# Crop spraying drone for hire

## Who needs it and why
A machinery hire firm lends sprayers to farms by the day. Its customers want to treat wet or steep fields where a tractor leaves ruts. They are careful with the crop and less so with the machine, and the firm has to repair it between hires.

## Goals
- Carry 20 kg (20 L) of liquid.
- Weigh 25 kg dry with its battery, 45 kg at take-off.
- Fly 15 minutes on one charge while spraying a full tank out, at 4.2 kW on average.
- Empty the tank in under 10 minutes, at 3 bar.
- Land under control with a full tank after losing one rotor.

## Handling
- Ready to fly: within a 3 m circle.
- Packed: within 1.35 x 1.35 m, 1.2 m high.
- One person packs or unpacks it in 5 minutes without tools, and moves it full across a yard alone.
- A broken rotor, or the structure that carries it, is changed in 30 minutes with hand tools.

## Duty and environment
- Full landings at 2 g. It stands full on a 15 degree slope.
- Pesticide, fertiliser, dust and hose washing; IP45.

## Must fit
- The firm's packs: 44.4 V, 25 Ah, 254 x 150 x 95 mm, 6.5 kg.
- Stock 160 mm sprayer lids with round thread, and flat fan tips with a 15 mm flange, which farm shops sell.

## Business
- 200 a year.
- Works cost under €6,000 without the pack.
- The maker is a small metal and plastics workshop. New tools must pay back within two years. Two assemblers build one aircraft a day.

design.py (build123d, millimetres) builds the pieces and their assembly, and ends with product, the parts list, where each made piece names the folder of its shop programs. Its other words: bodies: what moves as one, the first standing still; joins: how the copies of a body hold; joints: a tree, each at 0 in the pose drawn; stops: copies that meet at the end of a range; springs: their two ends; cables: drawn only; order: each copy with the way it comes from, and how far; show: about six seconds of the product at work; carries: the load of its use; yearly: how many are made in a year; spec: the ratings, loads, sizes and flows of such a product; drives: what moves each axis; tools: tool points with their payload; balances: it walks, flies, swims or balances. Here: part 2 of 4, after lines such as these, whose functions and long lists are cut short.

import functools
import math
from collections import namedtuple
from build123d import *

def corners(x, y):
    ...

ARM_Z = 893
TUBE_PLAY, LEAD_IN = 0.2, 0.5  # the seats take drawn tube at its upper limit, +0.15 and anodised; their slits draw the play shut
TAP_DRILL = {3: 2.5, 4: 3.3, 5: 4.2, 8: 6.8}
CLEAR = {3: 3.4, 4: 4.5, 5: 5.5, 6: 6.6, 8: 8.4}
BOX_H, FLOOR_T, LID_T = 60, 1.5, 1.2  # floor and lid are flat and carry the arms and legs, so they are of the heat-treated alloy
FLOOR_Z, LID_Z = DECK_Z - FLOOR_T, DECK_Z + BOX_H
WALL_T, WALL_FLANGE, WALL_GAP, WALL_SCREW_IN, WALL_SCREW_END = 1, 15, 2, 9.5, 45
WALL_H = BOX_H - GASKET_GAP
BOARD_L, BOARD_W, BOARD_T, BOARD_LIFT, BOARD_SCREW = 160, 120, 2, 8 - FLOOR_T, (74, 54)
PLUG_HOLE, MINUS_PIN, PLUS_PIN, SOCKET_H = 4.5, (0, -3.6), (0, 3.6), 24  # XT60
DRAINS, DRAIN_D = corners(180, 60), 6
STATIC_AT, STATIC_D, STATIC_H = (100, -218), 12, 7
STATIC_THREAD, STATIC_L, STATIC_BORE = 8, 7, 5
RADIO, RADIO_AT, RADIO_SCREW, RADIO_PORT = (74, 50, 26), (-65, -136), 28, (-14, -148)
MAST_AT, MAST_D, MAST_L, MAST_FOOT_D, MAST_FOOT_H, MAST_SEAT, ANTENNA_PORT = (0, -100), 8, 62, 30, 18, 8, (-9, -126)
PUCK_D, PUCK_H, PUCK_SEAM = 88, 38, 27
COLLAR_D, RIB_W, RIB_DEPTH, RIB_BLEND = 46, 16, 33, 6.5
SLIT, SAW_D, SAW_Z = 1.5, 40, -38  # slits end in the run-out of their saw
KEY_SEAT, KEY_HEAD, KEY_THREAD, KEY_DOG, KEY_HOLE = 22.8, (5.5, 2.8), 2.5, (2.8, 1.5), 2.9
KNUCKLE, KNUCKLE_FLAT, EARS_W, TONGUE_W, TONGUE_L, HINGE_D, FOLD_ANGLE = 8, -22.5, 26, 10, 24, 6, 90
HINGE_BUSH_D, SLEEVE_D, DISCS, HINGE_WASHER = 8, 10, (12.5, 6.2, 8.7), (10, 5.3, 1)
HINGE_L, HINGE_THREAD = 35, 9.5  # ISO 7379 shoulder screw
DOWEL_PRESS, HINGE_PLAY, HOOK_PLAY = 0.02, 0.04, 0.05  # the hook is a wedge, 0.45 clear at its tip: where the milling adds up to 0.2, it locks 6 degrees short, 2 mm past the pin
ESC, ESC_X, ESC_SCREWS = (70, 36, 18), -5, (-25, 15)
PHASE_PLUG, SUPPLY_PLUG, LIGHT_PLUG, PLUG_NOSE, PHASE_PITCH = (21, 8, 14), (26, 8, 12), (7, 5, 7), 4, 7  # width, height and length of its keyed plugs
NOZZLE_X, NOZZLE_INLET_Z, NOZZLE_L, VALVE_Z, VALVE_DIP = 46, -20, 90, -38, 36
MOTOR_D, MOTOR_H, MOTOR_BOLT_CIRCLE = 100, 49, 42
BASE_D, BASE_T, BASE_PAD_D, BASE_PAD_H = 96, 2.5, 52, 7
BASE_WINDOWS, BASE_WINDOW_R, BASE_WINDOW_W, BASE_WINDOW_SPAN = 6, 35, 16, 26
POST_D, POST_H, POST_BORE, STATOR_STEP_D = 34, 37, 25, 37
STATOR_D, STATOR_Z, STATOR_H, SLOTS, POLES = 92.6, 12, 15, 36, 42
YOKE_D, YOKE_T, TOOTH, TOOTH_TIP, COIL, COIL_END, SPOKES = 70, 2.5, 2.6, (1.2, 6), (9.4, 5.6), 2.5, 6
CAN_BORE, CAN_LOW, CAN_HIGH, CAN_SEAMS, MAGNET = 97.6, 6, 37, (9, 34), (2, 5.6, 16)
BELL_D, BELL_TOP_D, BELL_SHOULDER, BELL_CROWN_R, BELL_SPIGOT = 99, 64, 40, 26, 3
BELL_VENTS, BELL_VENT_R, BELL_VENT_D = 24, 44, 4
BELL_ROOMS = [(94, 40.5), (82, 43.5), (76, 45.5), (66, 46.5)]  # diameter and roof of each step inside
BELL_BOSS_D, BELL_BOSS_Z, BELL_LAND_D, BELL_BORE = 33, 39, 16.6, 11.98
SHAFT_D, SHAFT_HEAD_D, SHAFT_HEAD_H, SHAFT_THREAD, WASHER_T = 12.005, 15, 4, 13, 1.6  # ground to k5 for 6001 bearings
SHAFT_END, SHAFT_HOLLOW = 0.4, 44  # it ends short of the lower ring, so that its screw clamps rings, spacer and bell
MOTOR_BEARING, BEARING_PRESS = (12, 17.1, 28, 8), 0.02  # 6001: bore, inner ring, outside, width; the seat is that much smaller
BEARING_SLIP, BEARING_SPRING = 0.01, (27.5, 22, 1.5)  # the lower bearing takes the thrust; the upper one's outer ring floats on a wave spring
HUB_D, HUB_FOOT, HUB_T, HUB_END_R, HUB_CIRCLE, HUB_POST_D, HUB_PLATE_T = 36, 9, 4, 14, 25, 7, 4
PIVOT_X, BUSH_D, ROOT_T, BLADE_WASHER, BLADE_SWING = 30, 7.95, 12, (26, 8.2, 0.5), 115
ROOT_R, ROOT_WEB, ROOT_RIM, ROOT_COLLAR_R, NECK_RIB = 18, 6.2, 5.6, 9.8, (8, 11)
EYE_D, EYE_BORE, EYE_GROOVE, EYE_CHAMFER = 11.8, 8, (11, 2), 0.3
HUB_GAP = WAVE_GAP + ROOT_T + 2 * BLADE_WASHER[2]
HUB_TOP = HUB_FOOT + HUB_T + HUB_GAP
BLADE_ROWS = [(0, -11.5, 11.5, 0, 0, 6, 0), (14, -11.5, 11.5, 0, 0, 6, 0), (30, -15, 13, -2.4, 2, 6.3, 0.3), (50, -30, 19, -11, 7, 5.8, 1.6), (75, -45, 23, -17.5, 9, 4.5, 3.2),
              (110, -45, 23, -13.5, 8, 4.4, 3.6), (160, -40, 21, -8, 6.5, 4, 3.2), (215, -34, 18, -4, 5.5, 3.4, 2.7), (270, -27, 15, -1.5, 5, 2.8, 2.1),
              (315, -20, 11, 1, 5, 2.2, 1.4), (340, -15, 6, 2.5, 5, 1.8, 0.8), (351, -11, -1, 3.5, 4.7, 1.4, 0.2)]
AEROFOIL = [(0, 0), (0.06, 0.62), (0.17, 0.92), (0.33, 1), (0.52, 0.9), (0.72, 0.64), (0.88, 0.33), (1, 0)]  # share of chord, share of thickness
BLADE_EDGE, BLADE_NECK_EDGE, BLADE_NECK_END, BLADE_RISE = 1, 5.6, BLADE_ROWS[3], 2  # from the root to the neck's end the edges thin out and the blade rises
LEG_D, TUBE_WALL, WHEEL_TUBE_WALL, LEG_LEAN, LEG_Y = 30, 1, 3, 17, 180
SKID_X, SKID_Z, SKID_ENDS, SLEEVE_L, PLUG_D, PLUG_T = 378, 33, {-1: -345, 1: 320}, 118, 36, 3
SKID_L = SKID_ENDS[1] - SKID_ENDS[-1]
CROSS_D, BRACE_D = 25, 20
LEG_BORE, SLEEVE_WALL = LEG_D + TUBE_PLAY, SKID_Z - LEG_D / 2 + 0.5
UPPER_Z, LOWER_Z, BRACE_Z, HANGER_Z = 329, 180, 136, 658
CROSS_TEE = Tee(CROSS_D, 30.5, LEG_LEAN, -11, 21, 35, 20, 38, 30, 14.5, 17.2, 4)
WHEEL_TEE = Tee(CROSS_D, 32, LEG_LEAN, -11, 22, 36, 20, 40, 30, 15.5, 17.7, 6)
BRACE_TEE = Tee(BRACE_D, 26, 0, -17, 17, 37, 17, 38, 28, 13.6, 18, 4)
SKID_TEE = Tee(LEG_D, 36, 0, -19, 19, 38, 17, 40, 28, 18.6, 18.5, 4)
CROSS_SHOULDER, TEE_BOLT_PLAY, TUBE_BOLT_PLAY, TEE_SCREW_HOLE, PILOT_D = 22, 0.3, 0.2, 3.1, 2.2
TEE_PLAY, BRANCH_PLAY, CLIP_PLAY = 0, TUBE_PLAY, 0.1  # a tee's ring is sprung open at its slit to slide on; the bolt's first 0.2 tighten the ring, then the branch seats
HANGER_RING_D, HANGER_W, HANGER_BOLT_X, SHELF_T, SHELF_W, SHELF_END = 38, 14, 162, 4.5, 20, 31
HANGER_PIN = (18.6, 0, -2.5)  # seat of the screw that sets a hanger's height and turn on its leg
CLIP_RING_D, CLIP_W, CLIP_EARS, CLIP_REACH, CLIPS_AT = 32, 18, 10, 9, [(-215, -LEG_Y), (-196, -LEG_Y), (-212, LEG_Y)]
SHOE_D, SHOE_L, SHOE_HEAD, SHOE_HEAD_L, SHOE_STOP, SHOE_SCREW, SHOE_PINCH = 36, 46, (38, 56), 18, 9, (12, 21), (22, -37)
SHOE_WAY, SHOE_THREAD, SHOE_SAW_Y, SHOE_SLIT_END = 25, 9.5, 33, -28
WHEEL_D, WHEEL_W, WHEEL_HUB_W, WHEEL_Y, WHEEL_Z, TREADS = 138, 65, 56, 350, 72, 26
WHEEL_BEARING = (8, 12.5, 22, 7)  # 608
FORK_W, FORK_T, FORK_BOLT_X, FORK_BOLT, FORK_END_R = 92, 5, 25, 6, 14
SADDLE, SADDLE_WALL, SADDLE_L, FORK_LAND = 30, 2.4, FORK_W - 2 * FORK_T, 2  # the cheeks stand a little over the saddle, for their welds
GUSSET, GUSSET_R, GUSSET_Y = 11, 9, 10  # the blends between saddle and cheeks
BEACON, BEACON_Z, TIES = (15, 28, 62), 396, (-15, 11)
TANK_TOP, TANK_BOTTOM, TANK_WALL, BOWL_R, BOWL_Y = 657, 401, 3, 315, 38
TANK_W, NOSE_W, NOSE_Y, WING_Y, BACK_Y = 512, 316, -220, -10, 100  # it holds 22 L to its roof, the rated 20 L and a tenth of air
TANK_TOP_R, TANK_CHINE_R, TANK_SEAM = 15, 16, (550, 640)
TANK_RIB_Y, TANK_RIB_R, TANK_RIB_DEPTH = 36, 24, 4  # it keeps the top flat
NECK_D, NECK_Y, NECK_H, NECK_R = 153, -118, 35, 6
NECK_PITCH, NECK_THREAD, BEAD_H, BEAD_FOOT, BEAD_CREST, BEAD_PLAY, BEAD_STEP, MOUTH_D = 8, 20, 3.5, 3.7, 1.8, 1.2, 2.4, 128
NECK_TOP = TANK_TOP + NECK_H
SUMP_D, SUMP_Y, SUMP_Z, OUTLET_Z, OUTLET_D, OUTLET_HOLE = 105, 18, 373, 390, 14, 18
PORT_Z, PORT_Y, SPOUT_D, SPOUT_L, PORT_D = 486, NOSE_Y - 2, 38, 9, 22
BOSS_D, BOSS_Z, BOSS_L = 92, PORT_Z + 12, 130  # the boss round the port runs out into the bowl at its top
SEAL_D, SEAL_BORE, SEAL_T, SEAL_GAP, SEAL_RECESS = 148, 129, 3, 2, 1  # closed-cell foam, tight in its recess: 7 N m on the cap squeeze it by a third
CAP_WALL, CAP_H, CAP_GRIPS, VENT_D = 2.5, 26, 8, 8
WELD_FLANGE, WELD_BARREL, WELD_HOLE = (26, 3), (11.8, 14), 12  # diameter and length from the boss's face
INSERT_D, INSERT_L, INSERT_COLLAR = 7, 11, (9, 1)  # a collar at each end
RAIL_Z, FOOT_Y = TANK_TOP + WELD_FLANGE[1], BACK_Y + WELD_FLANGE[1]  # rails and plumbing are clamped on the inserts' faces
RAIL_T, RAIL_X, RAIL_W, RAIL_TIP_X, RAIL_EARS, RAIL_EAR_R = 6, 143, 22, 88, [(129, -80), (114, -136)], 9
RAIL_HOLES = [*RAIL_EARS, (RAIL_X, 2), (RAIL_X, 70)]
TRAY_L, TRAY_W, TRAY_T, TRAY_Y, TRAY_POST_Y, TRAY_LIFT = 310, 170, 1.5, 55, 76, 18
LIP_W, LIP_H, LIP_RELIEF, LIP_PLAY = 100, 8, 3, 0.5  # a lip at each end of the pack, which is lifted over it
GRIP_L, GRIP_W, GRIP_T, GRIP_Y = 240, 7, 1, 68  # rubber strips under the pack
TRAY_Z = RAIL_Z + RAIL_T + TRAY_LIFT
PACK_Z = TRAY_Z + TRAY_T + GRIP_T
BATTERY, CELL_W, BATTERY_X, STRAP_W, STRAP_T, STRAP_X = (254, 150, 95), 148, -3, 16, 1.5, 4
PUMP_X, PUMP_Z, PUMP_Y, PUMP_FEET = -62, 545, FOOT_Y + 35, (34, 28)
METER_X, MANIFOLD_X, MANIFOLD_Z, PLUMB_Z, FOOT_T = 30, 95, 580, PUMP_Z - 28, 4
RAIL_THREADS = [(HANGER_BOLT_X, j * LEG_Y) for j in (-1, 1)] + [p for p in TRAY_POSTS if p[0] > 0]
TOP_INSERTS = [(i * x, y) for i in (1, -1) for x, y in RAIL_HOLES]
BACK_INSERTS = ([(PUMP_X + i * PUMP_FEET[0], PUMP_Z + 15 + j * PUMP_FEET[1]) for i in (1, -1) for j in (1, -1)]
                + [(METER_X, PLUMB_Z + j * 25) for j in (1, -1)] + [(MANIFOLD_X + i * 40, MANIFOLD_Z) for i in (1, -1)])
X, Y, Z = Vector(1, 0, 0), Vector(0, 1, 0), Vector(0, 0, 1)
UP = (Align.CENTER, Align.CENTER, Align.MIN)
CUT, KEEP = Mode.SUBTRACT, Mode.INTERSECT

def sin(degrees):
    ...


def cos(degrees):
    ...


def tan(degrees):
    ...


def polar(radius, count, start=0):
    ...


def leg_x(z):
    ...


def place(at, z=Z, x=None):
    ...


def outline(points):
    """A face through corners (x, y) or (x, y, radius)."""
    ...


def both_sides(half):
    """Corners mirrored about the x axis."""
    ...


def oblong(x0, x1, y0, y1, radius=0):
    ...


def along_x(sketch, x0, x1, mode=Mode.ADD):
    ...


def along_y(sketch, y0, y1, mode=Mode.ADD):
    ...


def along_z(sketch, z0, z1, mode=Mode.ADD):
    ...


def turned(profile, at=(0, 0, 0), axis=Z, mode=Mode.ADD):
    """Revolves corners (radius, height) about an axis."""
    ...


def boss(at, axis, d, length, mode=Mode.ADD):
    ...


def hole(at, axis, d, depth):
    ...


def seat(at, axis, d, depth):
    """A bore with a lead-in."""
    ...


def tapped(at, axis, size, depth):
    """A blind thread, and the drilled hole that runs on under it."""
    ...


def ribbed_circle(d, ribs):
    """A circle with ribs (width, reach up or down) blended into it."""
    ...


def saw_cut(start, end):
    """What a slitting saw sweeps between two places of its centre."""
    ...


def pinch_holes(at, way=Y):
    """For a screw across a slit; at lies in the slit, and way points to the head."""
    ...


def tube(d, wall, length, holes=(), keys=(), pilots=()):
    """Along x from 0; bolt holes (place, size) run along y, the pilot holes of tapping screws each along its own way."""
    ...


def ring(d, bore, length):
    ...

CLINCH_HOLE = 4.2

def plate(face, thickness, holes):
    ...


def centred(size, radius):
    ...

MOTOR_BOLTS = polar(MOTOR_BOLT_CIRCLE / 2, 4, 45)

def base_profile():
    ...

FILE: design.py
LOWER_SEAT = (MOTOR_BEARING[2] - BEARING_PRESS, MOTOR_BEARING[3])
UPPER_SEAT = (MOTOR_BEARING[2] + BEARING_SLIP, MOTOR_BEARING[3] + BEARING_SPRING[2])


def make_motor_base():
    with BuildPart() as part:
        turned([(POST_BORE / 2, 0), *base_profile(), (POST_BORE / 2, POST_H)])
        seat((0, 0, 0), Z, *LOWER_SEAT)
        seat((0, 0, POST_H), -Z, *UPPER_SEAT)
        for x, y in MOTOR_BOLTS:
            hole((x, y, 0), Z, 4, STATOR_Z)
        with BuildSketch():
            for a in range(0, 360, 360 // BASE_WINDOWS):  # windows for air and the phase leads
                SlotArc(Edge.make_circle(BASE_WINDOW_R, start_angle=a - BASE_WINDOW_SPAN / 2, end_angle=a + BASE_WINDOW_SPAN / 2), BASE_WINDOW_W)
        extrude(amount=BASE_T, mode=CUT)
    return part.part


def bell_profile():
    spigot = CAN_BORE / 2 - 0.03
    return [(spigot - LEAD_IN, CAN_HIGH - BELL_SPIGOT), (spigot, CAN_HIGH - BELL_SPIGOT + LEAD_IN), (spigot, CAN_HIGH), (BELL_D / 2, CAN_HIGH), (BELL_D / 2, BELL_SHOULDER)]


def make_motor_bell():
    inside = [(BELL_BORE / 2 + LEAD_IN, MOTOR_H), (BELL_BORE / 2, MOTOR_H - LEAD_IN), (BELL_BORE / 2, POST_H), (BELL_LAND_D / 2, POST_H), (BELL_LAND_D / 2, BELL_BOSS_Z), (BELL_BOSS_D / 2, BELL_BOSS_Z)]
    r = BELL_BOSS_D / 2
    for d, roof in BELL_ROOMS[::-1]:
        inside += [(r, roof), (d / 2, roof)]
        r = d / 2
    with BuildPart() as part:
        with BuildSketch(Plane.XZ):
            with BuildLine():
                Polyline(*inside, (r, CAN_HIGH - BELL_SPIGOT), *bell_profile())
                RadiusArc(bell_profile()[-1], (BELL_TOP_D / 2, MOTOR_H), -BELL_CROWN_R)
                Line((BELL_TOP_D / 2, MOTOR_H), inside[0])
            make_face()
        revolve(axis=Axis.Z)
        with BuildSketch(Plane.XY.offset(BELL_BOSS_Z)):
            with PolarLocations(BELL_VENT_R, BELL_VENTS):
                Circle(BELL_VENT_D / 2)
            with PolarLocations(HUB_CIRCLE / 2, 4, 45):
                Circle(3 / 2)
        extrude(amount=MOTOR_H - BELL_BOSS_Z, mode=CUT)
    return part.part


def shaft_profile():
    r, head, top = SHAFT_D / 2, SHAFT_HEAD_D / 2 - 0.02, MOTOR_H + SHAFT_HEAD_H
    return [(r - LEAD_IN, SHAFT_END), (r, SHAFT_END + LEAD_IN), (r, MOTOR_H), (head, MOTOR_H), (head, top - LEAD_IN), (head - LEAD_IN, top)]


def make_motor_shaft():  # its head is the propeller's pilot
    with BuildPart() as part:
        turned([(0, SHAFT_END), *shaft_profile(), (0, MOTOR_H + SHAFT_HEAD_H)])
        hole((0, 0, 0), Z, 8, SHAFT_THREAD)
        turned([(0, 0), (TAP_DRILL[8] / 2, 0), (TAP_DRILL[8] / 2, SHAFT_HOLLOW), (0, SHAFT_HOLLOW + TAP_DRILL[8] / 2 * tan(31))], mode=CUT)
    return part.part


def make_motor_spacer():  # between the inner rings, so that the screw's force passes the balls by
    return ring(15.8, 12.2, POST_H - 2 * MOTOR_BEARING[3])


def hub_plan():
    with BuildSketch() as plan:
        SlotCenterToCenter(2 * PIVOT_X, 2 * HUB_END_R)
        Circle(HUB_D / 2)
        fillet([v for v in plan.vertices() if abs(math.hypot(v.X, v.Y) - HUB_D / 2) < 0.01], RIB_BLEND)
    return plan.sketch


HUB_POSTS, PIVOTS = polar(HUB_CIRCLE / 2, 4, 45), polar(PIVOT_X, 2)


def make_propeller_hub():
    with BuildPart() as part:
        Cylinder(HUB_D / 2, HUB_FOOT, align=UP)
        along_z(hub_plan(), HUB_FOOT, HUB_FOOT + HUB_T)
        for x, y in HUB_POSTS:
            boss((x, y, HUB_FOOT), Z, HUB_POST_D, HUB_TOP - HUB_FOOT)
            hole((x, y, 0), Z, 3.2, HUB_TOP)
        seat((0, 0, 0), Z, SHAFT_HEAD_D, HUB_FOOT + HUB_T)
        for x, y in PIVOTS:
            hole((x, y, HUB_FOOT), Z, 5.1, HUB_T)
    return part.part


def make_hub_plate():
    return plate(hub_plan(), HUB_PLATE_T, [(CLEAR[3], HUB_POSTS), (5.2, PIVOTS), (12, [(0, 0)])])


def make_blade_bush():  # the bolt clamps it between hub and plate
    return ring(BUSH_D, 5.1, HUB_GAP)


def make_blade_insert():
    r, bore, h, floor, w, c = EYE_D / 2, EYE_BORE / 2, ROOT_T / 2, EYE_GROOVE[0] / 2, EYE_GROOVE[1] / 2, EYE_CHAMFER
    with BuildPart() as part:
        turned([(bore + c, -h), (r, -h), (r, -w), (floor, -w), (floor, w), (r, w), (r, h), (bore + c, h), (bore, h - c), (bore, c - h)])
    return part.part


def blade_point(row, s, share, side, spin):
    """At that share of the chord and of the thickness: on the upper face (side 1), the lower (-1) or the camber line (0)."""
    x, y0, y1, z0, z1, thickness, camber = row
    out = min(max(x - ROOT_R, 0) / (BLADE_NECK_END[0] - ROOT_R), 1)
    edge, rise = BLADE_NECK_EDGE + (BLADE_EDGE - BLADE_NECK_EDGE) * out, BLADE_RISE * out
    return Vector(x, spin * (y1 + (y0 - y1) * s), rise + z1 + (z0 - z1) * s + 4 * camber * s * (1 - s) + side * (edge + (thickness - edge) * share) / 2)


def blade_line(row, side, spin):
    return [blade_point(row, s, share, side, spin) for s, share in AEROFOIL]


def neck_rib(side):
    """The side view of the rib along the leading (1) or trailing (-1) edge; it runs out on the camber line."""
    _, trailing, leading, *_ = BLADE_NECK_END
    end = blade_point(BLADE_NECK_END, (leading - side * sum(NECK_RIB) / 2) / (leading - trailing), 0, 0, 1)
    start = [(ROOT_R, ROOT_T / 2), (ROOT_COLLAR_R, ROOT_T / 2)]
    return outline([*both_sides(start), (end.X, end.Z - BLADE_EDGE / 2), (end.X, end.Z + BLADE_EDGE / 2)])


def blade(spin):
    sections = []
    for row in BLADE_ROWS:
        upper, lower = blade_line(row, 1, spin), blade_line(row, -1, spin)
        faces = [Edge.make_spline(points, parameters=[s for s, _ in AEROFOIL]) for points in (upper, lower)]
        sections.append(Face(Wire([faces[0], Edge.make_line(upper[-1], lower[-1]), faces[1], Edge.make_line(lower[0], upper[0])])))
    h = ROOT_T / 2
    with BuildSketch() as core:
        Circle(ROOT_R - ROOT_RIM)
        add(oblong(0, ROOT_R + 0.5, -NECK_RIB[0], NECK_RIB[0]))
        fillet([v for v in vertices() if 1 < v.X < ROOT_R], 4)
        Circle(ROOT_COLLAR_R, mode=CUT)
    with BuildPart() as part:
        loft(sections)
        turned([(0, -h), (ROOT_R - 0.1, -h), (ROOT_R, 0), (ROOT_R - 0.1, h), (0, h)])
        for side in (-1, 1):
            along_y(neck_rib(side), *[spin * side * y for y in NECK_RIB])
        for side in (-1, 1):
            along_z(core.sketch, side * ROOT_WEB / 2, side * ROOT_T, CUT)
        add(make_blade_insert(), mode=CUT)
        hole((0, 0, -ROOT_T), Z, EYE_GROOVE[0], 2 * ROOT_T)
        along_z(oblong(-20, 0.4 - ROOT_R, -5, 5), -ROOT_T, ROOT_T, CUT)  # flat for the gate
    return part.part


def make_left_blade():
    return blade(1)


def make_right_blade():
    return blade(-1)


# ---------------------------------------------------------------- landing gear
def make_leg_socket():
    """z runs up the leg from where its axis meets the floor; x points outward."""
    w, d = SHOE_HEAD[0] / 2, SHOE_HEAD[1] / 2
    down = Vector(-sin(LEG_LEAN), 0, -cos(LEG_LEAN))
    with BuildPart() as part:
        along_z(ribbed_circle(SHOE_D, [(RIB_W, d), (RIB_W, -d)]), -SHOE_L, -SHOE_HEAD_L)
        along_z(oblong(-w, w, -d, d, 8), -SHOE_HEAD_L, 10)
        split(bisect_by=Plane((0, 0, 0), z_dir=down))
        seat((0, 0, -SHOE_L), Z, LEG_BORE, SHOE_L - SHOE_STOP)
        hole((0, 0, -SHOE_STOP), Z, SHOE_WAY, 20)
        for side in (-1, 1):
            along_x(saw_cut((side * SHOE_SAW_Y, -SHOE_L - SAW_D), (side * SHOE_SAW_Y, SHOE_SLIT_END)), -SLIT / 2, SLIT / 2, CUT)
            pinch_holes((0, side * SHOE_PINCH[0], SHOE_PINCH[1]), X)
        for x, y in corners(*SHOE_SCREW):
            tapped((x * cos(LEG_LEAN), y, -x * sin(LEG_LEAN)), down, 4, SHOE_THREAD)
    return part.part


LEG_L = (FLOOR_Z - SKID_Z) / cos(LEG_LEAN) - SKID_TEE.stop - SHOE_STOP


def cross_length(z):
    return 2 * (leg_x(z) - CROSS_TEE.stop)


def end_holes(sizes, length):
    return [(x, sizes.thread + TUBE_BOLT_PLAY) for x in (sizes.bolt - sizes.stop, length - sizes.bolt + sizes.stop)]


BRACE_L = 2 * (LEG_Y - BRACE_TEE.stop)


def leg_sizes(*cross_heights):
    pilots = [((z - SKID_Z) / cos(LEG_LEAN) - SKID_TEE.stop, Z if z == BRACE_Z else Y) for z in (BRACE_Z, *cross_heights)]
    pilots.append(((HANGER_Z - SKID_Z) / cos(LEG_LEAN) - SKID_TEE.stop + HANGER_PIN[2], Y))
    return LEG_D, TUBE_WALL, LEG_L, end_holes(SKID_TEE, LEG_L)[:1], (), pilots


SKID_PILOTS = [(side * LEG_Y - SKID_ENDS[-1], Z) for side in (-1, 1)]


def make_front_leg():
    return tube(*leg_sizes(UPPER_Z))


def make_rear_leg():
    return tube(*leg_sizes(UPPER_Z, LOWER_Z))


def make_skid():
    return tube(LEG_D, TUBE_WALL, SKID_L, pilots=SKID_PILOTS)


def make_upper_cross_tube():
    return tube(CROSS_D, TUBE_WALL, cross_length(UPPER_Z), end_holes(CROSS_TEE, cross_length(UPPER_Z)))


def make_wheel_tube():
    length = cross_length(LOWER_Z)
    with BuildPart() as part:
        add(tube(CROSS_D, WHEEL_TUBE_WALL, length, end_holes(WHEEL_TEE, length)))
        for side in (-1, 1):
            hole((length / 2 + side * FORK_BOLT_X, 0, -CROSS_D), Z, FORK_BOLT + TUBE_BOLT_PLAY, 2 * CROSS_D)
    return part.part


def make_side_brace():
    return tube(BRACE_D, TUBE_WALL, BRACE_L, end_holes(BRACE_TEE, BRACE_L))


def tee_branch(sizes):
    return Vector(cos(sizes.rise), 0, sin(sizes.rise))


def tee_cuts(sizes):
    """The ring wraps a tube that runs along z. The branch is slit and has all the play, so that its bolt draws the ring tight before it grips and pins the branch's tube; a small screw at the back locates the ring."""
    way = tee_branch(sizes)
    hole((0, 0, 0), way, sizes.tube - 3, sizes.stop)
    hole(way * sizes.stop, way, sizes.tube + BRANCH_PLAY, sizes.length)
    hole(way * sizes.bolt - Y * 25, Y, sizes.thread + TEE_BOLT_PLAY, 50)
    hole((0, 0, 0), -X, TEE_SCREW_HOLE, sizes.back)


def milled_tee(s):
    way, r = tee_branch(s), s.ring / 2
    with BuildPart() as part:
        with BuildSketch(Plane.XY.offset(s.low)):
            Circle(r)
            add(oblong(0, s.length, -s.pad, s.pad))
            fillet([v for v in vertices() if 1 < v.X < r and abs(v.Y) > 1], RIB_BLEND)
            add(oblong(-2 * r, -s.back, -r, r), mode=CUT)
        extrude(amount=s.high - s.low)
        split(bisect_by=Plane(way * CROSS_SHOULDER, z_dir=-way))
        with BuildSketch(Plane(way * CROSS_SHOULDER, x_dir=Y, z_dir=way)):
            Circle(s.branch / 2)
            Rectangle(2 * s.pad, s.branch + 1, mode=KEEP)
        extrude(amount=s.length - CROSS_SHOULDER)
        seat((0, 0, s.low), Z, LEG_D + TEE_PLAY, s.high - s.low)
        seat(way * s.length, -way, s.tube + BRANCH_PLAY, s.length - s.stop)
        along_y(oblong(0, 60, -40, 40), -SLIT / 2, SLIT / 2, CUT)
        tee_cuts(s)
    return part.part


def make_cross_tee():
    return milled_tee(CROSS_TEE)


def make_wheel_tee():
    return milled_tee(WHEEL_TEE)


def tee_slit():
    return outline(both_sides([(100, 1 + 100 * tan(1)), (0, 1)]))


def tee(sizes):
    pad = sizes.pad
    with BuildPart() as part:
        boss((0, 0, sizes.low), Z, sizes.ring, sizes.high - sizes.low)
        boss((0, 0, 0), X, sizes.branch, sizes.length)
        turned([(0, -pad), (4.6, -pad), (5.2, 3 - pad), (5.2, pad - 3), (4.6, pad), (0, pad)], X * sizes.bolt, Y)
        hole((0, 0, sizes.low), Z, LEG_D + TEE_PLAY, sizes.high - sizes.low)
        along_z(tee_slit(), sizes.low, sizes.high, CUT)
        hole(-X * sizes.back, -X, 6.5, 2)
        tee_cuts(sizes)
    return part.part


def make_brace_tee():
    return tee(BRACE_TEE)


def make_skid_tee():
    return tee(SKID_TEE)


def clip_bolt(d):
    return d / 2 + CLIP_REACH


def clip_ears(d, width):
    """Two drafted ears on the -x side of a ring."""
    for side in (-1, 1):
        extrude(Plane.XZ * oblong(-clip_bolt(d) - 5.5, -d / 2, 1 - width / 2, width / 2 - 1, 2.5), CLIP_EARS / 2, dir=Y * side, taper=2)


def clip_slit(z):
    return outline([(-SLIT / 2, 0), (SLIT / 2, 0), (SLIT / 2 + abs(z) * tan(1), z), (-SLIT / 2 - abs(z) * tan(1), z)])


def clip_cuts(d):
    hole((0, 0, -30), Z, d + CLIP_PLAY, 60)
    along_x(clip_slit(-20) + clip_slit(20), -50, 0, CUT)
    hole((-clip_bolt(d), -10, 0), Y, 4 + TEE_BOLT_PLAY, 20)


SHELF_HOLE = Plane(Rot(0, -LEG_LEAN, 0) * Pos(leg_x(HANGER_Z) - HANGER_BOLT_X, 0, RAIL_Z - HANGER_Z))


def shelf_top(x):
    return x * tan(LEG_LEAN) + (RAIL_Z - HANGER_Z) / cos(LEG_LEAN)


def hanger_blank():
    """A slit ring on the leg, with a level shelf under the tank's rail."""
    sections = []
    for y, draft in ((-SHELF_W / 2, 0.1), (0, 0), (SHELF_W / 2, 0.1)):
        ends = [(x, shelf_top(x)) for x in (11, SHELF_END - draft)]
        sections.append(Plane.XZ.offset(y) * outline([(x, z - draft) for x, z in ends] + [(x, z + draft - SHELF_T / cos(LEG_LEAN)) for x, z in ends[::-1]]))
    with BuildPart() as part:
        boss((0, 0, -HANGER_W / 2), Z, HANGER_RING_D, HANGER_W)
        along_z(oblong(HANGER_PIN[0], HANGER_RING_D, -5, 5), -HANGER_W / 2, HANGER_PIN[2] + 3.5, CUT)
        clip_ears(LEG_D, HANGER_W)
        loft(sections, ruled=True)
        clip_cuts(LEG_D)
    return part.part


def make_tank_hanger():
    with BuildPart() as part:
        add(hanger_blank())
        hole(SHELF_HOLE.origin, -SHELF_HOLE.z_dir, CLEAR[4], SHELF_T)
        hole(HANGER_PIN, -X, TEE_SCREW_HOLE, 6)
    return part.part


def make_accessory_clip():
    with BuildPart() as part:
        boss((0, 0, -CLIP_W / 2), Z, CLIP_RING_D, CLIP_W)
        clip_ears(CROSS_D, CLIP_W)
        clip_cuts(CROSS_D)
    return part.part


def make_skid_sleeve():
    return tube(2 * SKID_Z, SLEEVE_WALL, SLEEVE_L)


def make_fork_saddle():
    h = SADDLE / 2
    with BuildPart() as part:
        along_x(oblong(-h, h, -h, h) - oblong(SADDLE_WALL - h, h - SADDLE_WALL, SADDLE_WALL - h, h - SADDLE_WALL), -SADDLE_L / 2, SADDLE_L / 2)
        for side in (-1, 1):
            hole((side * FORK_BOLT_X, 0, -h), Z, FORK_BOLT + TUBE_BOLT_PLAY, SADDLE)
    return part.part


FORK_AXLE = (WHEEL_Y - LEG_Y, WHEEL_Z - LOWER_Z)


def make_wheel_fork():
    """One cheek, lying flat: the origin is on the tube's axis, x runs aft and y up."""
    h, axle = SADDLE / 2 + FORK_LAND, Vector(FORK_AXLE)
    along = axle.normalized() * FORK_END_R
    across = Z.cross(along)
    end = [(p.X, p.Y, FORK_END_R - 0.5) for p in (axle + along - across, axle + along + across)]
    return plate(outline([(-h, h, FORK_LAND), (-h, -h - 3, 6), *end, (h + 6, h, 12)]), FORK_T, [(CROSS_D + 0.5, [(0, 0)]), (CLEAR[8], [FORK_AXLE])])


def make_fork_gusset():
    land = GUSSET - GUSSET_R - 0.5
    return plate(outline([(0, 0), (GUSSET, 0), (GUSSET, land), (land, land, GUSSET_R), (land, GUSSET), (0, GUSSET)]), FORK_T, [])


WHEEL_SPACER_L, BEARING_SPACER_L = (SADDLE_L - WHEEL_HUB_W) / 2, WHEEL_HUB_W - 2 * WHEEL_BEARING[3]


def make_wheel_spacer():
    return ring(11.8, 8.2, WHEEL_SPACER_L)


def make_bearing_spacer():
    return ring(11.8, 8.2, BEARING_SPACER_L)

# ---------------------------------------------------------------- tank
@functools.cache
def tank_body(inset):
    """The tank's skin, or with the wall as inset its room: a T-shaped plan over a spherical bowl, with sump, front boss and filler neck."""
    i = inset
    half = [(NOSE_W / 2 - i, NOSE_Y + i, 128 - i), (NOSE_W / 2 - i, WING_Y + i, 28 + i), (TANK_W / 2 - i, WING_Y + i, 45 - i), (TANK_W / 2 - i, BACK_Y - i, 50 - i)]
    centre, front = Vector(0, BOWL_Y, TANK_BOTTOM + BOWL_R), -PORT_Y - i
    with BuildPart() as part:
        along_z(outline(half + [(-x, y, r) for x, y, r in half[::-1]]), TANK_BOTTOM - 5, TANK_TOP - i)
        with Locations(place(centre, Y, Z)):
            Sphere(BOWL_R - i, mode=KEEP)
        fillet(part.faces().filter_by(GeomType.SPHERE).edges(), TANK_CHINE_R - i)
        fillet(part.faces().sort_by(Axis.Z)[-1].edges(), TANK_TOP_R - i)
        turned([(0, SUMP_Z + i), (SUMP_D / 2 - i, SUMP_Z + i, 7 - i), (SUMP_D / 2 - i, TANK_BOTTOM + 20), (0, TANK_BOTTOM + 20)], (0, SUMP_Y, 0))
        fillet([e for e in part.faces().filter_by(GeomType.SPHERE).edges() if (e.position_at(0.5) - Vector(0, SUMP_Y, TANK_BOTTOM)).length < SUMP_D / 2 + 5], 4 + i)
        face, r = front - SPOUT_L, BOSS_D / 2 - i
        turned([(0, face - BOSS_L), (r, face - BOSS_L), (r, face, 10 - i), (0, face)], (0, 0, BOSS_Z), -Y)
        fillet([e for e in part.faces().filter_by(GeomType.SPHERE).edges() if math.hypot(e.position_at(0.5).X, e.position_at(0.5).Z - BOSS_Z) < r + 1], 6 + i)
        r = SPOUT_D / 2 - i
        turned([(0, face - 1), (r + i + 1.5, face - 1), (r + i + 1.5, face), (r, face, 1 + i), (r, front, 4 - i), (0, front)], (0, 0, PORT_Z), -Y)
        foot, r = TANK_TOP - i, NECK_D / 2 - i
        turned([(0, foot - 1), (r + NECK_R + i + 0.5, foot - 1), (r + NECK_R + i + 0.5, foot), (r, foot, NECK_R + i), (r, NECK_TOP - i, NECK_R - i), (0, NECK_TOP - i)], (0, NECK_Y, 0))
        hole((-TANK_W, TANK_RIB_Y, TANK_TOP + TANK_RIB_R - TANK_RIB_DEPTH), X, 2 * (TANK_RIB_R + i), 2 * TANK_W)
    return part.part


def thread_bead(at, r, way, first, last):
    """From one turn to another of a right-hand bead that starts at +y, on a wall of that radius; way is 1 outward, -1 inward."""
    section = outline(both_sides([(r - way * 0.5, BEAD_FOOT / 2), (r + way * BEAD_H, BEAD_CREST / 2, 0.6)]))
    frame = Pos(at) * Pos(0, 0, first * NECK_PITCH) * Rot(0, 0, 90 + 360 * first)
    sweep(frame * (Plane.XZ * section), frame * Edge.make_helix(NECK_PITCH, (last - first) * NECK_PITCH, r), is_frenet=True)


def tank_skin():
    with BuildPart() as part:
        add(tank_body(0))
        thread_bead((0, NECK_Y, NECK_TOP - NECK_THREAD), NECK_D / 2, 1, 0, 1.5)
        along_z(oblong(-0.5, 0.5, NOSE_Y - 0.3, NOSE_Y + 1), *TANK_SEAM)  # the mould's parting
    return part.part


INSERTS = [place((x, y, RAIL_Z), Z, X) for x, y in TOP_INSERTS] + [place((x, FOOT_Y, z), Y, Z) for x, z in BACK_INSERTS]


def make_tank():
    with BuildPart() as part:
        add(tank_skin())
        add(tank_body(TANK_WALL), mode=CUT)
        for x, y in TOP_INSERTS:
            hole((x, y, TANK_TOP), -Z, WELD_HOLE, 8)
        for x, z in BACK_INSERTS:
            hole((x, BACK_Y, z), -Y, WELD_HOLE, 8)
        hole((0, NECK_Y, NECK_TOP), -Z, MOUTH_D, 8)
        hole((0, SUMP_Y, SUMP_Z), Z, PORT_D, 8)  # drain
        hole((0, PORT_Y, PORT_Z), Y, PORT_D, 8)
        hole((0, SUMP_Y + SUMP_D / 2 - 8, OUTLET_Z), Y, OUTLET_HOLE, 10)
    return part.part


def make_cap_seal():
    return ring(SEAL_D, SEAL_BORE, SEAL_T)


def make_tank_rail():
    """The right one; the left is the same, turned over."""
    inner, outer, end, r = RAIL_X - RAIL_W / 2, RAIL_X + RAIL_W / 2, HANGER_BOLT_X + 5, RAIL_EAR_R
    half = [(outer, 135, 30), (end, LEG_Y - 15, 20), (end, LEG_Y + 10, 3), (148, LEG_Y + 10, 3), (inner, 140, 30)]
    (x0, y0), (x1, y1) = RAIL_EARS
    ears = [(inner, y0 + 3 * r, 20), (x0 - r, y0 + r / 2, 20), (x1 - r / 2, y1 + 1.5 * r, 10), (RAIL_TIP_X, y1 + r / 2, 3), (RAIL_TIP_X, y1 - r / 2, 3), (inner, y1 - 2 * r, 20)]
    return plate(outline(half + ears + both_sides(half)[len(half) + 1:]), RAIL_T, [(CLEAR[5], RAIL_HOLES), (4, RAIL_THREADS)])


def make_tray_spacer():
    return ring(9.8, 4.3, TRAY_LIFT)


def make_battery_grip():
    return plate(oblong(-GRIP_L / 2, GRIP_L / 2, -GRIP_W / 2, GRIP_W / 2, 2), GRIP_T, [])


def lip_x(side):
    """The inner face of a lip."""
    return BATTERY_X + side * (BATTERY[0] / 2 + LIP_PLAY)


def make_battery_tray():
    t, notch = TRAY_T, LIP_W / 2 + LIP_RELIEF
    with BuildPart() as part:
        with BuildSketch():
            RectangleRounded(TRAY_L, TRAY_W, 8)
            for side in (-1, 1):
                add(oblong(lip_x(side) - side * 2 * LIP_RELIEF, side * TRAY_L, -notch, notch, 1), mode=CUT)
            add(oblong(lip_x(-1) + t, lip_x(1) - t, -LIP_W / 2, LIP_W / 2))
            with Locations(*corners(RAIL_X, TRAY_POST_Y)):
                Circle(CLEAR[4] / 2, mode=CUT)
            with Locations(*[(STRAP_X, j * (CELL_W / 2 + 1)) for j in (-1, 1)]):
                SlotOverall(STRAP_W + 3, 4, mode=CUT)
            with Locations(*[(i * x, j * 34) for i in (-1, 1) for j in (-1, 1) for x in range(22, 110, 20)]):
                SlotOverall(54, 12, rotation=90, mode=CUT)
        extrude(amount=t)
        for side in (-1, 1):
            x, step = lip_x(side), side * t
            along_y(outline([(x - step, 0), (x + step, 0, 2 * t), (x + step, LIP_H), (x, LIP_H), (x, t, t), (x - step, t)]), -LIP_W / 2, LIP_W / 2)
    return part.part


# ---------------------------------------------------------------- standard parts
def hexagon(across_flats):
    return outline(polar(across_flats / 2 / cos(30), 6))


def screw(head, d, length, key, key_floor):
    with BuildPart() as part:
        turned([(0, -length), (0.38 * d, -length), (d / 2, 0.12 * d - length), (d / 2, 0), *head])
        along_z(hexagon(key), key_floor, 2 * d, CUT)
    return part.part


def cap_screw(d, length):  # ISO 4762
    r = {3: 2.75, 4: 3.5, 8: 6.5}[d]
    return screw([(r, 0), (r, 0.9 * d), (r - 0.1 * d, d), (0, d)], d, length, {3: 2.5, 4: 3, 8: 6}[d], 0.45 * d)


def button_screw(d, length):  # ISO 7380
    r, k = {3: 2.85, 4: 3.8, 5: 4.75, 6: 5.25, 8: 7}[d], 0.55 * d
    return screw([(r, 0), (r, 0.15 * k), (0.8 * r, 0.62 * k), (0.45 * r, k), (0, k)], d, length, {3: 2, 4: 2.5, 5: 3, 6: 4, 8: 5}[d], 0.4 * k)


def key_screw():  # like DIN 922
    (head, height), (dog, length) = KEY_HEAD, KEY_DOG
    tip = -KEY_THREAD - length
    with BuildPart() as part:
        turned([(0, tip), (dog / 2 - 0.2, tip), (dog / 2, tip + 0.2), (dog / 2, -KEY_THREAD), (1.6, -KEY_THREAD), (2, 0.4 - KEY_THREAD), (2, 0), (head / 2, 0), (head / 2, height, 0.6), (0, height)])
        along_x(oblong(-0.3, 0.3, height / 2, height), -head, head, CUT)
    return part.part


def tapping_screw(d, length):  # pan head, cross recess
    with BuildPart() as part:
        turned([(0, -length), (0.3, -length), (d / 2, 0.8 * d - length), (d / 2, 0), (0.95 * d, 0), (0.95 * d, 0.48 * d), (0.62 * d, 0.83 * d), (0, 0.83 * d)])
        for w, h in ((1.4, 0.3), (0.3, 1.4)):
            along_z(oblong(-w, w, -h, h), 0.3 * d, d, CUT)
    return part.part


def lock_nut(d):  # ISO 10511
    flats, body, height = {4: (7, 3.2, 5), 5: (8, 4.7, 6.2), 6: (10, 5.2, 7), 8: (13, 6.8, 9.2)}[d]
    with BuildPart() as part:
        along_z(hexagon(flats), 0, body)
        turned([(0, body), (0.47 * flats, body), (0.4 * flats, height), (0, height)])
        hole((0, 0, 0), Z, d, height)
    return part.part


def clinch_nut():
    with BuildPart() as part:
        turned([(1.5, -0.9), (CLINCH_HOLE / 2, -0.9), (CLINCH_HOLE / 2, 0), (3.15, 0), (3.15, 1.5), (1.5, 1.5)])
    return part.part


def dowel(d, length):  # ISO 2338
    c = d / 10
    with BuildPart() as part:
        turned([(0, 0), (d / 2 - c, 0), (d / 2, c), (d / 2, length - c), (d / 2 - c, length), (0, length)])
    return part.part


def shoulder_screw():  # ISO 7379, with the fit's clearance off its shoulder
    r, tip = (HINGE_D - HINGE_PLAY) / 2, -HINGE_L - HINGE_THREAD
    with BuildPart() as part:
        turned([(0, tip), (1.9, tip), (2.5, tip + 0.6), (2.5, -HINGE_L), (r, -HINGE_L), (r, 0), (5, 0), (5, 4), (4.5, 4.5), (0, 4.5)])
        along_z(hexagon(3), 2, 5, CUT)
    return part.part


def hinge_bush():
    r, h, c = (HINGE_BUSH_D + DOWEL_PRESS) / 2, TONGUE_W / 2, 0.3
    with BuildPart() as part:
        turned([(HINGE_D / 2, -h), (r - c, -h), (r, c - h), (r, h - c), (r - c, h), (HINGE_D / 2, h)])
    return part.part


def inner_ring(bearing):
    r, land, width, c = bearing[0] / 2, bearing[1] / 2, bearing[3], 0.3
    with BuildPart() as part:
        turned([(r + c, 0), (land, 0), (land, width), (r + c, width), (r, width - c), (r, c)])
    return part.part


def outer_ring(bearing):
    """With balls and seals."""
    lip, r, width, c = bearing[1] / 2 + 0.3, bearing[2] / 2, bearing[3], 0.3
    with BuildPart() as part:
        turned([(lip, 0), (r - c, 0), (r, c), (r, width - c), (r - c, width), (lip, width)])
    return part.part


def grommet(hole_d, bore, sheet, lip=2):
    r = hole_d / 2
    with BuildPart() as part:
        turned([(bore / 2, -lip), (r + lip, -lip, lip / 2), (r + lip, 0), (r, 0), (r, sheet), (r + lip, sheet), (r + lip, sheet + lip, lip / 2), (bore / 2, sheet + lip)])
    return part.part


def insert_profile():
    r, collar, t = INSERT_D / 2, INSERT_COLLAR[0] / 2, INSERT_COLLAR[1]
    return [(collar, 0), (collar, -t), (r, -t), (r, t - INSERT_L), (collar, t - INSERT_L), (collar, -INSERT_L)]


def tank_insert():  # knurled
    with BuildPart() as part:
        turned([(5 / 2, 0), *insert_profile(), (5 / 2, -INSERT_L)])
    return part.part


def tank_boss():
    """Its face is z = 0; the barrel centres it in its hole, and is shut behind the insert."""
    r, t, barrel, end = WELD_FLANGE[0] / 2, WELD_FLANGE[1], WELD_BARREL[0] / 2, -WELD_BARREL[1]
    with BuildPart() as part:
        turned([*insert_profile(), (0, -INSERT_L), (0, end), (barrel, end, 1.5), (barrel, -t), (r, -t), (r, 0, 1)])
    return part.part


def drain_valve():
    """A duckbill under the floor: it lets water out and no spray in."""
    r = DRAIN_D / 2
    with BuildPart() as part:
        turned([(0, -4), (1.5, -4), (r + 0.8, -0.8), (r + 0.8, 0), (r, 0), (r, FLOOR_T), (r + 1.5, FLOOR_T), (r + 1.5, FLOOR_T + 0.6), (r - 1, FLOOR_T + 0.6), (r - 1, -1), (0, -3.4)])
    return part.part


def static_vent():
    """z = 0 is its sealing face; the air comes in through four windows under the hood."""
    r, shank = STATIC_D / 2, STATIC_THREAD / 2
    with BuildPart() as part:
        turned([(0, -STATIC_L), (shank - 0.6, -STATIC_L), (shank, 0.6 - STATIC_L), (shank, 0), (r, 0), (r, 1), (shank, 1), (shank, STATIC_H - 1), (r - 0.8, STATIC_H - 1), (r - 0.8, 2),
                (r, 2), (r, STATIC_H, 1.5), (0, STATIC_H)])
        hole((0, 0, -STATIC_L), Z, STATIC_BORE, STATIC_L + STATIC_H - 1)
        with BuildSketch(Plane.XY.offset(3)), PolarLocations(shank - 1, 4):
            Rectangle(3, 2.6)
        extrude(amount=STATIC_H - 4, mode=CUT)
    return part.part


def thin_nut(d):  # ISO 4035
    with BuildPart() as part:
        along_z(hexagon({8: 13}[d]), 0, d / 2)
        hole((0, 0, 0), Z, d, d / 2)
    return part.part


def skid_plug():  # with a barb that bites in the tube
    r = LEG_D / 2 - TUBE_WALL + 0.15
    with BuildPart() as part:
        turned([(0, PLUG_T), (0, 0), (r - 2.6, 0), (r - 2.3, -16), (r - 0.7, -16), (r + 0.3, -12), (r, -11), (r, 0), (PLUG_D / 2, 0), (PLUG_D / 2, PLUG_T, 2)])
    return part.part


def lid_post():
    with BuildPart() as part:
        along_z(hexagon(5.5), 0, BOX_H)
        for z, way in ((0, Z), (BOX_H, -Z)):
            hole((0, 0, z), way, 3, 8)
    return part.part


def sealant():
    """The bead that fills the gap between a wall's end and a root socket."""
    with BuildPart() as part:
        along_z(outline([(0, 0), (WALL_GAP, 0), (WALL_GAP - 0.4, WALL_T), (0, WALL_T)]), -WALL_H / 2, WALL_H / 2)
    return part.part


# ---------------------------------------------------------------- bought units
def block(size, radius, holes=(), d=3, depth=6, top=False):
    """A cased unit standing on z = 0, with tapped holes in its foot."""
    with BuildPart() as part:
        along_z(oblong(-size[0] / 2, size[0] / 2, -size[1] / 2, size[1] / 2, radius), 0, size[2])
        if top:
            chamfer(part.edges().group_by(Axis.Z)[-1], 1.2)
        for x in holes:
            hole((x, 0, 0), Z, d, depth)
    return part.part


def keyed(width, height, play=0):
    """The section of a plug: two bevelled corners let it in one way only."""
    w, h, c = width / 2 + play, height / 2 + play, height / 4
    return outline(both_sides([(w, h), (c - w, h), (-w, h - c)]))


def board_part(section, height, pins, hole_d):
    with BuildPart() as part:
        along_z(section, 0, height)
        with BuildSketch(), Locations(*pins):
            Circle(hole_d / 2 - 0.1)
        extrude(amount=-BOARD_T - 1)
    return part.part


def arm_connector():  # bevelled at its minus pin
    return board_part(Rot(0, 0, 90) * keyed(16, 8.2), SOCKET_H, [MINUS_PIN, PLUS_PIN], PLUG_HOLE)


PHASE_SOCKET, SUPPLY_SOCKET, LIGHT_SOCKET = place((21, -2, ESC[2] + 5), Y, X), place((-ESC[0] / 2, 0, 12), -X, Y), place((ESC[0] / 2, -10, 11), X, Y)


def speed_controller():
    with BuildPart() as part:
        add(block(ESC, 3, [x - ESC_X for x in ESC_SCREWS]))
        extrude(PHASE_SOCKET * centred([size + 3 for size in PHASE_PLUG[:2]], 1), -12)
        for where, size in ((PHASE_SOCKET, PHASE_PLUG), (SUPPLY_SOCKET, SUPPLY_PLUG), (LIGHT_SOCKET, LIGHT_PLUG)):
            extrude(where * keyed(*size[:2], 0.05), -PLUG_NOSE, mode=CUT)
    return part.part


def keyed_plug(size):
    with BuildPart() as part:
        along_z(keyed(*size[:2]), -PLUG_NOSE, size[2])
    return part.part


def stator():
    """200 g of laminations, 100 g of copper and a spoked aluminium carrier of 25 g"""
    r, yoke, hub = STATOR_D / 2, YOKE_D / 2, POST_D / 2 + 1.5
    rim = yoke - YOKE_T - 1.5
    with BuildPart() as part:
        with BuildSketch(Plane.XY.offset(STATOR_Z)):
            Circle(yoke)
            Circle(rim, mode=CUT)
            Circle(hub)
            with PolarLocations((hub + rim) / 2, SPOKES):
                Rectangle(rim - hub + 1, 2.4)
            Circle(POST_D / 2 + 0.03, mode=CUT)
            with PolarLocations((yoke + r - 1) / 2, SLOTS):
                Rectangle(r - yoke, TOOTH)
            with PolarLocations(r - TOOTH_TIP[0] / 2 - 0.1, SLOTS):
                Rectangle(*TOOTH_TIP)
        extrude(amount=STATOR_H)
        seat((0, 0, STATOR_Z), Z, POST_D + 0.06, 1)
        with BuildSketch(Plane.XY.offset(STATOR_Z - COIL_END)), PolarLocations(yoke + 0.3 + COIL[0] / 2, SLOTS):
            Rectangle(*COIL)
        extrude(amount=STATOR_H + 2 * COIL_END)
    return part.part


def magnet_ring():
    """A steel can of 88 g with 57 g of magnets."""
    r, bore, (t, width, height) = MOTOR_D / 2, CAN_BORE / 2, MAGNET
    seams = [corner for z in CAN_SEAMS for corner in ((r, z - 0.5), (r - 0.4, z), (r, z + 0.5))]
    with BuildPart() as part:
        turned([(bore, CAN_LOW), (r - 0.6, CAN_LOW), (r, CAN_LOW + 1.2), *seams, (r, CAN_HIGH), (bore + 0.3, CAN_HIGH), (bore, CAN_HIGH - 0.3)])
        with BuildSketch(Plane.XY.offset(STATOR_Z + (STATOR_H - height) / 2)), PolarLocations(bore - t / 2 + 0.1, POLES):
            Rectangle(t + 0.2, width)  # magnets
        extrude(amount=height)
    return part.part


VALVE_WAY = Vector(-cos(VALVE_DIP), 0, -sin(VALVE_DIP))
INLET_L, TIP_SEAT = 42, 1.5


def nozzle_holder():
    """Hangs from z = 0; the inlet points inboard, and the slanted cap holds the anti-drip diaphragm."""
    with BuildPart() as part:
        turned([(0, 0), (12, 0), (12, -9), (10, -13), (13, -14), (13, -26), (10, -27), (10, -NOZZLE_L), (0, -NOZZLE_L)])
        turned([(0, 0), (5.5, 0), (5.5, 18), (7.8, 21), (7.8, INLET_L), (0, INLET_L)], (0, 0, NOZZLE_INLET_Z), -X)
        turned([(0, 0), (9, 0), (13, 16), (13, 27), (15, 27), (15, 52, 2), (8, 52), (8, 60, 1.5), (0, 60)], (0, 0, VALVE_Z), VALVE_WAY)
        turned([(0, 0), (5.5, 0), (5.5, 16, 1.5), (0, 16)], (0, 0, NOZZLE_INLET_Z), X)  # the blind end of its tee
        hole(Vector(0, 0, VALVE_Z) + VALVE_WAY * 60, -VALVE_WAY, 10, 2)
        turned([(0, 0), (4, 0), (4, 1.8, 1.2), (1.2, 1.8), (1.2, 0.4), (0, 0.4)], Vector(0, 0, VALVE_Z) + VALVE_WAY * 58, VALVE_WAY)  # head of the valve's adjusting screw
        hole((0, 0, 0), -Z, 6, 11)
        hole((0, 0, -NOZZLE_L), Z, 9, NOZZLE_L + NOZZLE_INLET_Z + 5)
        hole((0, 0, NOZZLE_INLET_Z), -X, 6, INLET_L)
        hole((-INLET_L, 0, NOZZLE_INLET_Z), X, 10, 8)
        hole(Vector(0, 0, VALVE_Z), VALVE_WAY, 7, 34)
        hole(Vector(0, 0, VALVE_Z) + VALVE_WAY * 30, VALVE_WAY, 22, 17)
    return part.part


def nozzle_cap():
    """z = 0 is the holder's end."""
    with BuildPart() as part:
        turned([(5.5, -21), (11, -21, 2), (11, -15), (16, -14, 4), (16, 12, 5), (10, 12), (10, 0), (7.6, 0), (7.6, -TIP_SEAT), (5.5, -TIP_SEAT)])
        with BuildSketch(Plane.XY.offset(-10)), PolarLocations(16, 10):
            Rectangle(3, 3.4)
        extrude(amount=17)
    return part.part


def nozzle_tip():
    with BuildPart() as part:
        turned([(0.8, -21), (5.4, -21, 2), (5.4, -TIP_SEAT), (7.5, -TIP_SEAT), (7.5, 0), (3, 0), (3, -16), (0.8, -18)])
        along_x(outline([(-1.2, -21), (1.2, -21), (0, -18.5)]), -6, 6, CUT)
    return part.part


def hose_fitting():
    with BuildPart() as part:
        along_z(hexagon(14), 0, 10)
        turned([(0, -7), (5, -7), (5, 0), (6.5, 10), (5.5, 15), (0, 15)])
        hole((0, 0, -7), Z, 6, 22)
        hole((0, 0, 15), -Z, 8, 11)
    return part.part


def gnss_puck():
    with BuildPart() as part:
        turned([(0, 12), (MAST_D / 2 + 0.05, 12), (MAST_D / 2 + 0.05, 0), (6, 0), (8, 13, 4), (30, 16, 20), (PUCK_D / 2 + 2, PUCK_SEAM, 2.5), (33, PUCK_H, 14), (0, PUCK_H)])
        along_z(Face(Wire.make_circle(PUCK_D)) - Face(Wire.make_circle(PUCK_D / 2 - 1)), PUCK_SEAM - 0.4, PUCK_SEAM + 0.4, CUT)  # the seam between its shells
    return part.part


def radio():
    with BuildPart() as part:
        add(block(RADIO, 5, (-RADIO_SCREW, RADIO_SCREW), top=True))
        for x, y in corners(RADIO[0] / 2 - 8, RADIO[1] / 2):
            along_z(oblong(x - 0.8, x + 0.8, y - 1, y + 1), 0, RADIO[2], CUT)
        turned([(0, 0), (3.5, 0), (3.5, 3), (2.2, 3), (2.2, 10, 1), (0, 10)], (-RADIO[0] / 2, 0, 13), -X)  # stub aerial
    return part.part


def beacon():
    """Lies on the leg, which runs along z."""
    r, (t, w, length) = LEG_D / 2, BEACON
    with BuildPart() as part:
        along_y(outline([(r, -length / 2), (r + 9, -length / 2, 3), (r + t, -12, 10), (r + t, 12, 10), (r + 9, length / 2, 3), (r, length / 2)]), -w / 2, w / 2)
        for z in TIES:
            along_y(oblong(r + 4, r + 5.4, z - 2.5, z + 2.5), -w, w, CUT)
    return part.part


def cable_tie():
    r = LEG_D / 2
    loop = lambda t: outline([(-r - t, -r - t, r + t), (r + 4 + t, -r - t, 0.8 + t), (r + 4 + t, r + t, 0.8 + t), (-r - t, r + t, r + t)])
    with BuildPart() as part:
        along_z(loop(1.2) - loop(0), -2.3, 2.3)
        along_z(oblong(-3, 4, r + 1, r + 5, 1), -3.5, 3.5)
    return part.part


def wheel():
    r, w, h, width, bore = WHEEL_D / 2, WHEEL_W / 2, WHEEL_HUB_W / 2, WHEEL_BEARING[3], WHEEL_BEARING[2] - 2 * BEARING_PRESS
    half = [(8, h - width), (bore / 2, h - width), (bore / 2, h), (16, h), (18, 8), (32, 8), (35, w - 3), (40, w), (r - 4, w, 12), (r + 0.6, 0.1, 60)]
    with BuildPart() as part:
        turned(half[:-1] + [(r + 0.6, 0, 90)] + [(x, -y, *rest) for x, y, *rest in half[-2::-1]])
        for side in (-1, 1):  # two staggered rows of tread grooves
            with BuildSketch(Plane.XY.offset(3 * side)), PolarLocations(r, TREADS, 90 / TREADS * (side + 1)):
                Rectangle(11, 3.5)
            extrude(amount=w * side, mode=CUT)
    return part.part


def battery():
    length, width, height = BATTERY
    with BuildPart() as part:
        along_x(oblong(-width / 2, width / 2, 0, height, 4), -length / 2, length / 2)
        for side in (-1, 1):  # between the wrapped ends, its twelve cells show
            face = side * CELL_W / 2
            along_x(oblong(face, face + 2 * side, 0, height), 32 - length / 2, length / 2 - 18, CUT)
            for k in range(1, 12):
                along_x(oblong(face - 1.5, face + 1.5, k * height / 12 - 0.7, k * height / 12 + 0.7), 32 - length / 2, length / 2 - 18, CUT)
    return part.part


def battery_head():
    x = -BATTERY[0] / 2
    with BuildPart() as part:
        along_y(outline([(x, 6), (x, 90), (x - 62, 90, 3), (x - 62, 62, 3), (x - 18, 62), (x - 18, 6, 3)]), -16, 50)
    return part.part


DATA_PLUG = (54, 30, 12)


def battery_strap():
    w, top, t = CELL_W / 2, BATTERY[2], STRAP_T
    loop = lambda t: outline([(-w - t, TRAY_Z - PACK_Z - t, 0.3 + t), (w + t, TRAY_Z - PACK_Z - t, 0.3 + t), (w + t, top + t, 2 + t), (DATA_PLUG[1] / 2, top + DATA_PLUG[2] + t, 1),
                              (-DATA_PLUG[1] / 2, top + DATA_PLUG[2] + t, 1), (-w - t, top + t, 2 + t)])
    with BuildPart() as part:
        along_x(loop(t) - loop(0), -STRAP_W / 2, STRAP_W / 2)
    return part.part


def main_plug():
    with BuildPart() as part:
        along_x(outline([(-7, -14, 2), (7, -14, 2), (7, 10), (3, 14), (-3, 14), (-7, 10)]), -23, 23)
        for side in (-1, 1):
            along_y(oblong(-0.3, 0.3, -20, 20), side * 6.4, side * 6.4 + side, CUT)
    return part.part


CONNECTOR_L, LAMP_PLUG_L = 33, 50


def lead_connector():
    with BuildPart() as part:
        turned([(0, 0), (4, 0), (5, -9), (8, -10), (8, -CONNECTOR_L, 1.5), (0, -CONNECTOR_L)])
        along_z(oblong(6, 11, -3, 3, 1), -28, -14)
    return part.part


def lamp_plug():
    with BuildPart() as part:
        add(lead_connector())
        mirror(about=Plane.XY.offset(-LAMP_PLUG_L / 2))
    return part.part


def pump():
    """Its foot is the plane y = 0, on the inserts in the tank's back."""
    y, z = PUMP_Y - FOOT_Y, PLUMB_Z - PUMP_Z
    with BuildPart() as part:
        along_y(oblong(-41, 41, -20, 50, 6), 0, FOOT_T)
        along_z(oblong(-27, 27, FOOT_T, y + 27, 8), -42, 0)
        boss((0, y, 0), Z, 52, 36)
        boss((0, y, 36), Z, 40, 22)
        boss((-45, y, z), X, 16, 90)
        hole((-45, y, z), X, 8, 90)
        hole((-45, y, z), X, 12, 12)
        hole((0, y, 20), Z, 8.1, 40)
        for x, h in corners(*PUMP_FEET):
            hole((x, 0, 15 + h), Y, CLEAR[5], FOOT_T)
    return part.part


def pump_rotor():
    with BuildPart() as part:
        turned([(0, 21), (4, 21), (4, 58.2), (20.5, 58.2), (20.5, 37), (25, 37), (25, 62, 2), (0, 62)])
    return part.part


def flow_meter():
    y = PUMP_Y - FOOT_Y
    with BuildPart() as part:
        along_y(oblong(-9, 9, -32, 32, 6), 0, FOOT_T)
        boss((0, 0, 0), Y, 36, y + 12)
        boss((-30, y, 0), X, 14, 60)
        hole((-30, y, 0), X, 8, 60)
        for side in (-1, 1):
            hole((0, 0, side * 25), Y, CLEAR[5], FOOT_T)
    return part.part


OUTLETS, MANIFOLD_Y = (-21, -7, 7, 21), 16


def manifold():
    with BuildPart() as part:
        along_y(oblong(-47, 47, -8, 8, 5), 0, FOOT_T)
        along_x(oblong(0, 26, -10, 10, 3), -30, 30)
        for x, way in [(x, Z) for x in OUTLETS] + [(0, -Z)]:
            boss((x, MANIFOLD_Y, 0), way, 13, 22)
        hole((-26, MANIFOLD_Y, 0), X, 9, 52)
        for x, way in [(x, Z) for x in OUTLETS] + [(0, -Z)]:
            hole((x, MANIFOLD_Y, 0), way, 8, 22)
        for side in (-1, 1):
            hole((side * 40, 0, 0), Y, CLEAR[5], FOOT_T)
    return part.part


def outlet_grommet():  # drawn free, so it is squeezed between wall and outlet
    r, bore = OUTLET_HOLE / 2 + 0.3, OUTLET_D / 2 - 0.4
    with BuildPart() as part:
        turned([(bore, -7), (r - 1, -7), (r + 0.4, -5), (r, -4.5), (r, 0), (10.5, 0), (10.5, 2, 1), (bore, 2)])
    return part.part


def tank_outlet():
    with BuildPart() as part:
        turned([(4.5, -60), (6.2, -60), (6.2, -13), (OUTLET_D / 2 + 0.3, -9.5), (OUTLET_D / 2, -9), (OUTLET_D / 2, 0), (9, 0), (9, 24), (6, 24), (6, 8), (4.5, 8)])
        for z in range(-54, -16, 6):
            along_y(oblong(-3, 3, z, z + 2), -8, 8, CUT)
    return part.part


def filler_cap():
    """z = 0 is the face that presses the seal."""
    r, w, rim, dome = NECK_D / 2 + BEAD_H + BEAD_PLAY, CAP_WALL, CAP_WALL - CAP_H, 64
    with BuildPart() as part:
        turned([(0, rim), (r + w + 0.5, rim), (r + w, w, 2), (dome, w), (dome - 1.5, 5 + w, 1.5), (21, 5 + w), (19.5, 12 + w, 1.5), (0, 12 + w)])
        for k in range(CAP_GRIPS):
            turn = Rot(0, 0, 90 + k * 360 / CAP_GRIPS)
            along_z(turn * outline(both_sides([(r + w + 2.5, 14, 1.5), (r - 3, 17)])), rim, w - 1)
            along_z(turn * oblong(r + w + 0.6, r + 10, -11, 11), rim + 2.5, w - 3.5, CUT)
        turned([(0, rim), (r, rim), (r, -SEAL_RECESS), (SEAL_D / 2 - 0.3, -SEAL_RECESS), (SEAL_D / 2 - 0.4, 0), (dome - 2, 0), (dome - 3.5, 5), (19, 5), (17.5, 12), (0, 12)], mode=CUT)
        thread_bead((0, 0, -NECK_THREAD - SEAL_GAP - BEAD_STEP), r, -1, 0.5, 2)
        hole((0, 0, 12), Z, VENT_D, w)
    return part.part


def port_plug():  # drawn free: the tank squeezes its wall by a sixth, and a bead catches behind
    r = PORT_D / 2 + 0.5
    with BuildPart() as part:
        turned([(0, -1), (r - 3, -1), (r - 3, -8), (r - 1.2, -8), (r + 0.4, -4.2), (r, -3.4), (r, 0), (12.5, 0), (12.5, 1.5, 1), (0, 1.5)])
    return part.part


def drain_plug():  # with a tab to pull it by
    with BuildPart() as part:
        add(port_plug())
        along_z(oblong(11.5, 40, -4, 4, 1), 0, 1.5)
    return part.part


def cap_vent():  # drawn free, with a bead that catches under the cap
    r = VENT_D / 2 + 0.3
    with BuildPart() as part:
        turned([(1.5, -6), (r - 0.8, -6), (r + 0.3, -3.4), (r, -2.8), (r, 0), (8, 0), (8, 2, 1), (1.5, 2)])
    return part.part


# ---------------------------------------------------------------- where each copy stands
def arm_frame(arm, r):
    return Rot(0, 0, arm.heading) * Pos(r, 0, ARM_Z)
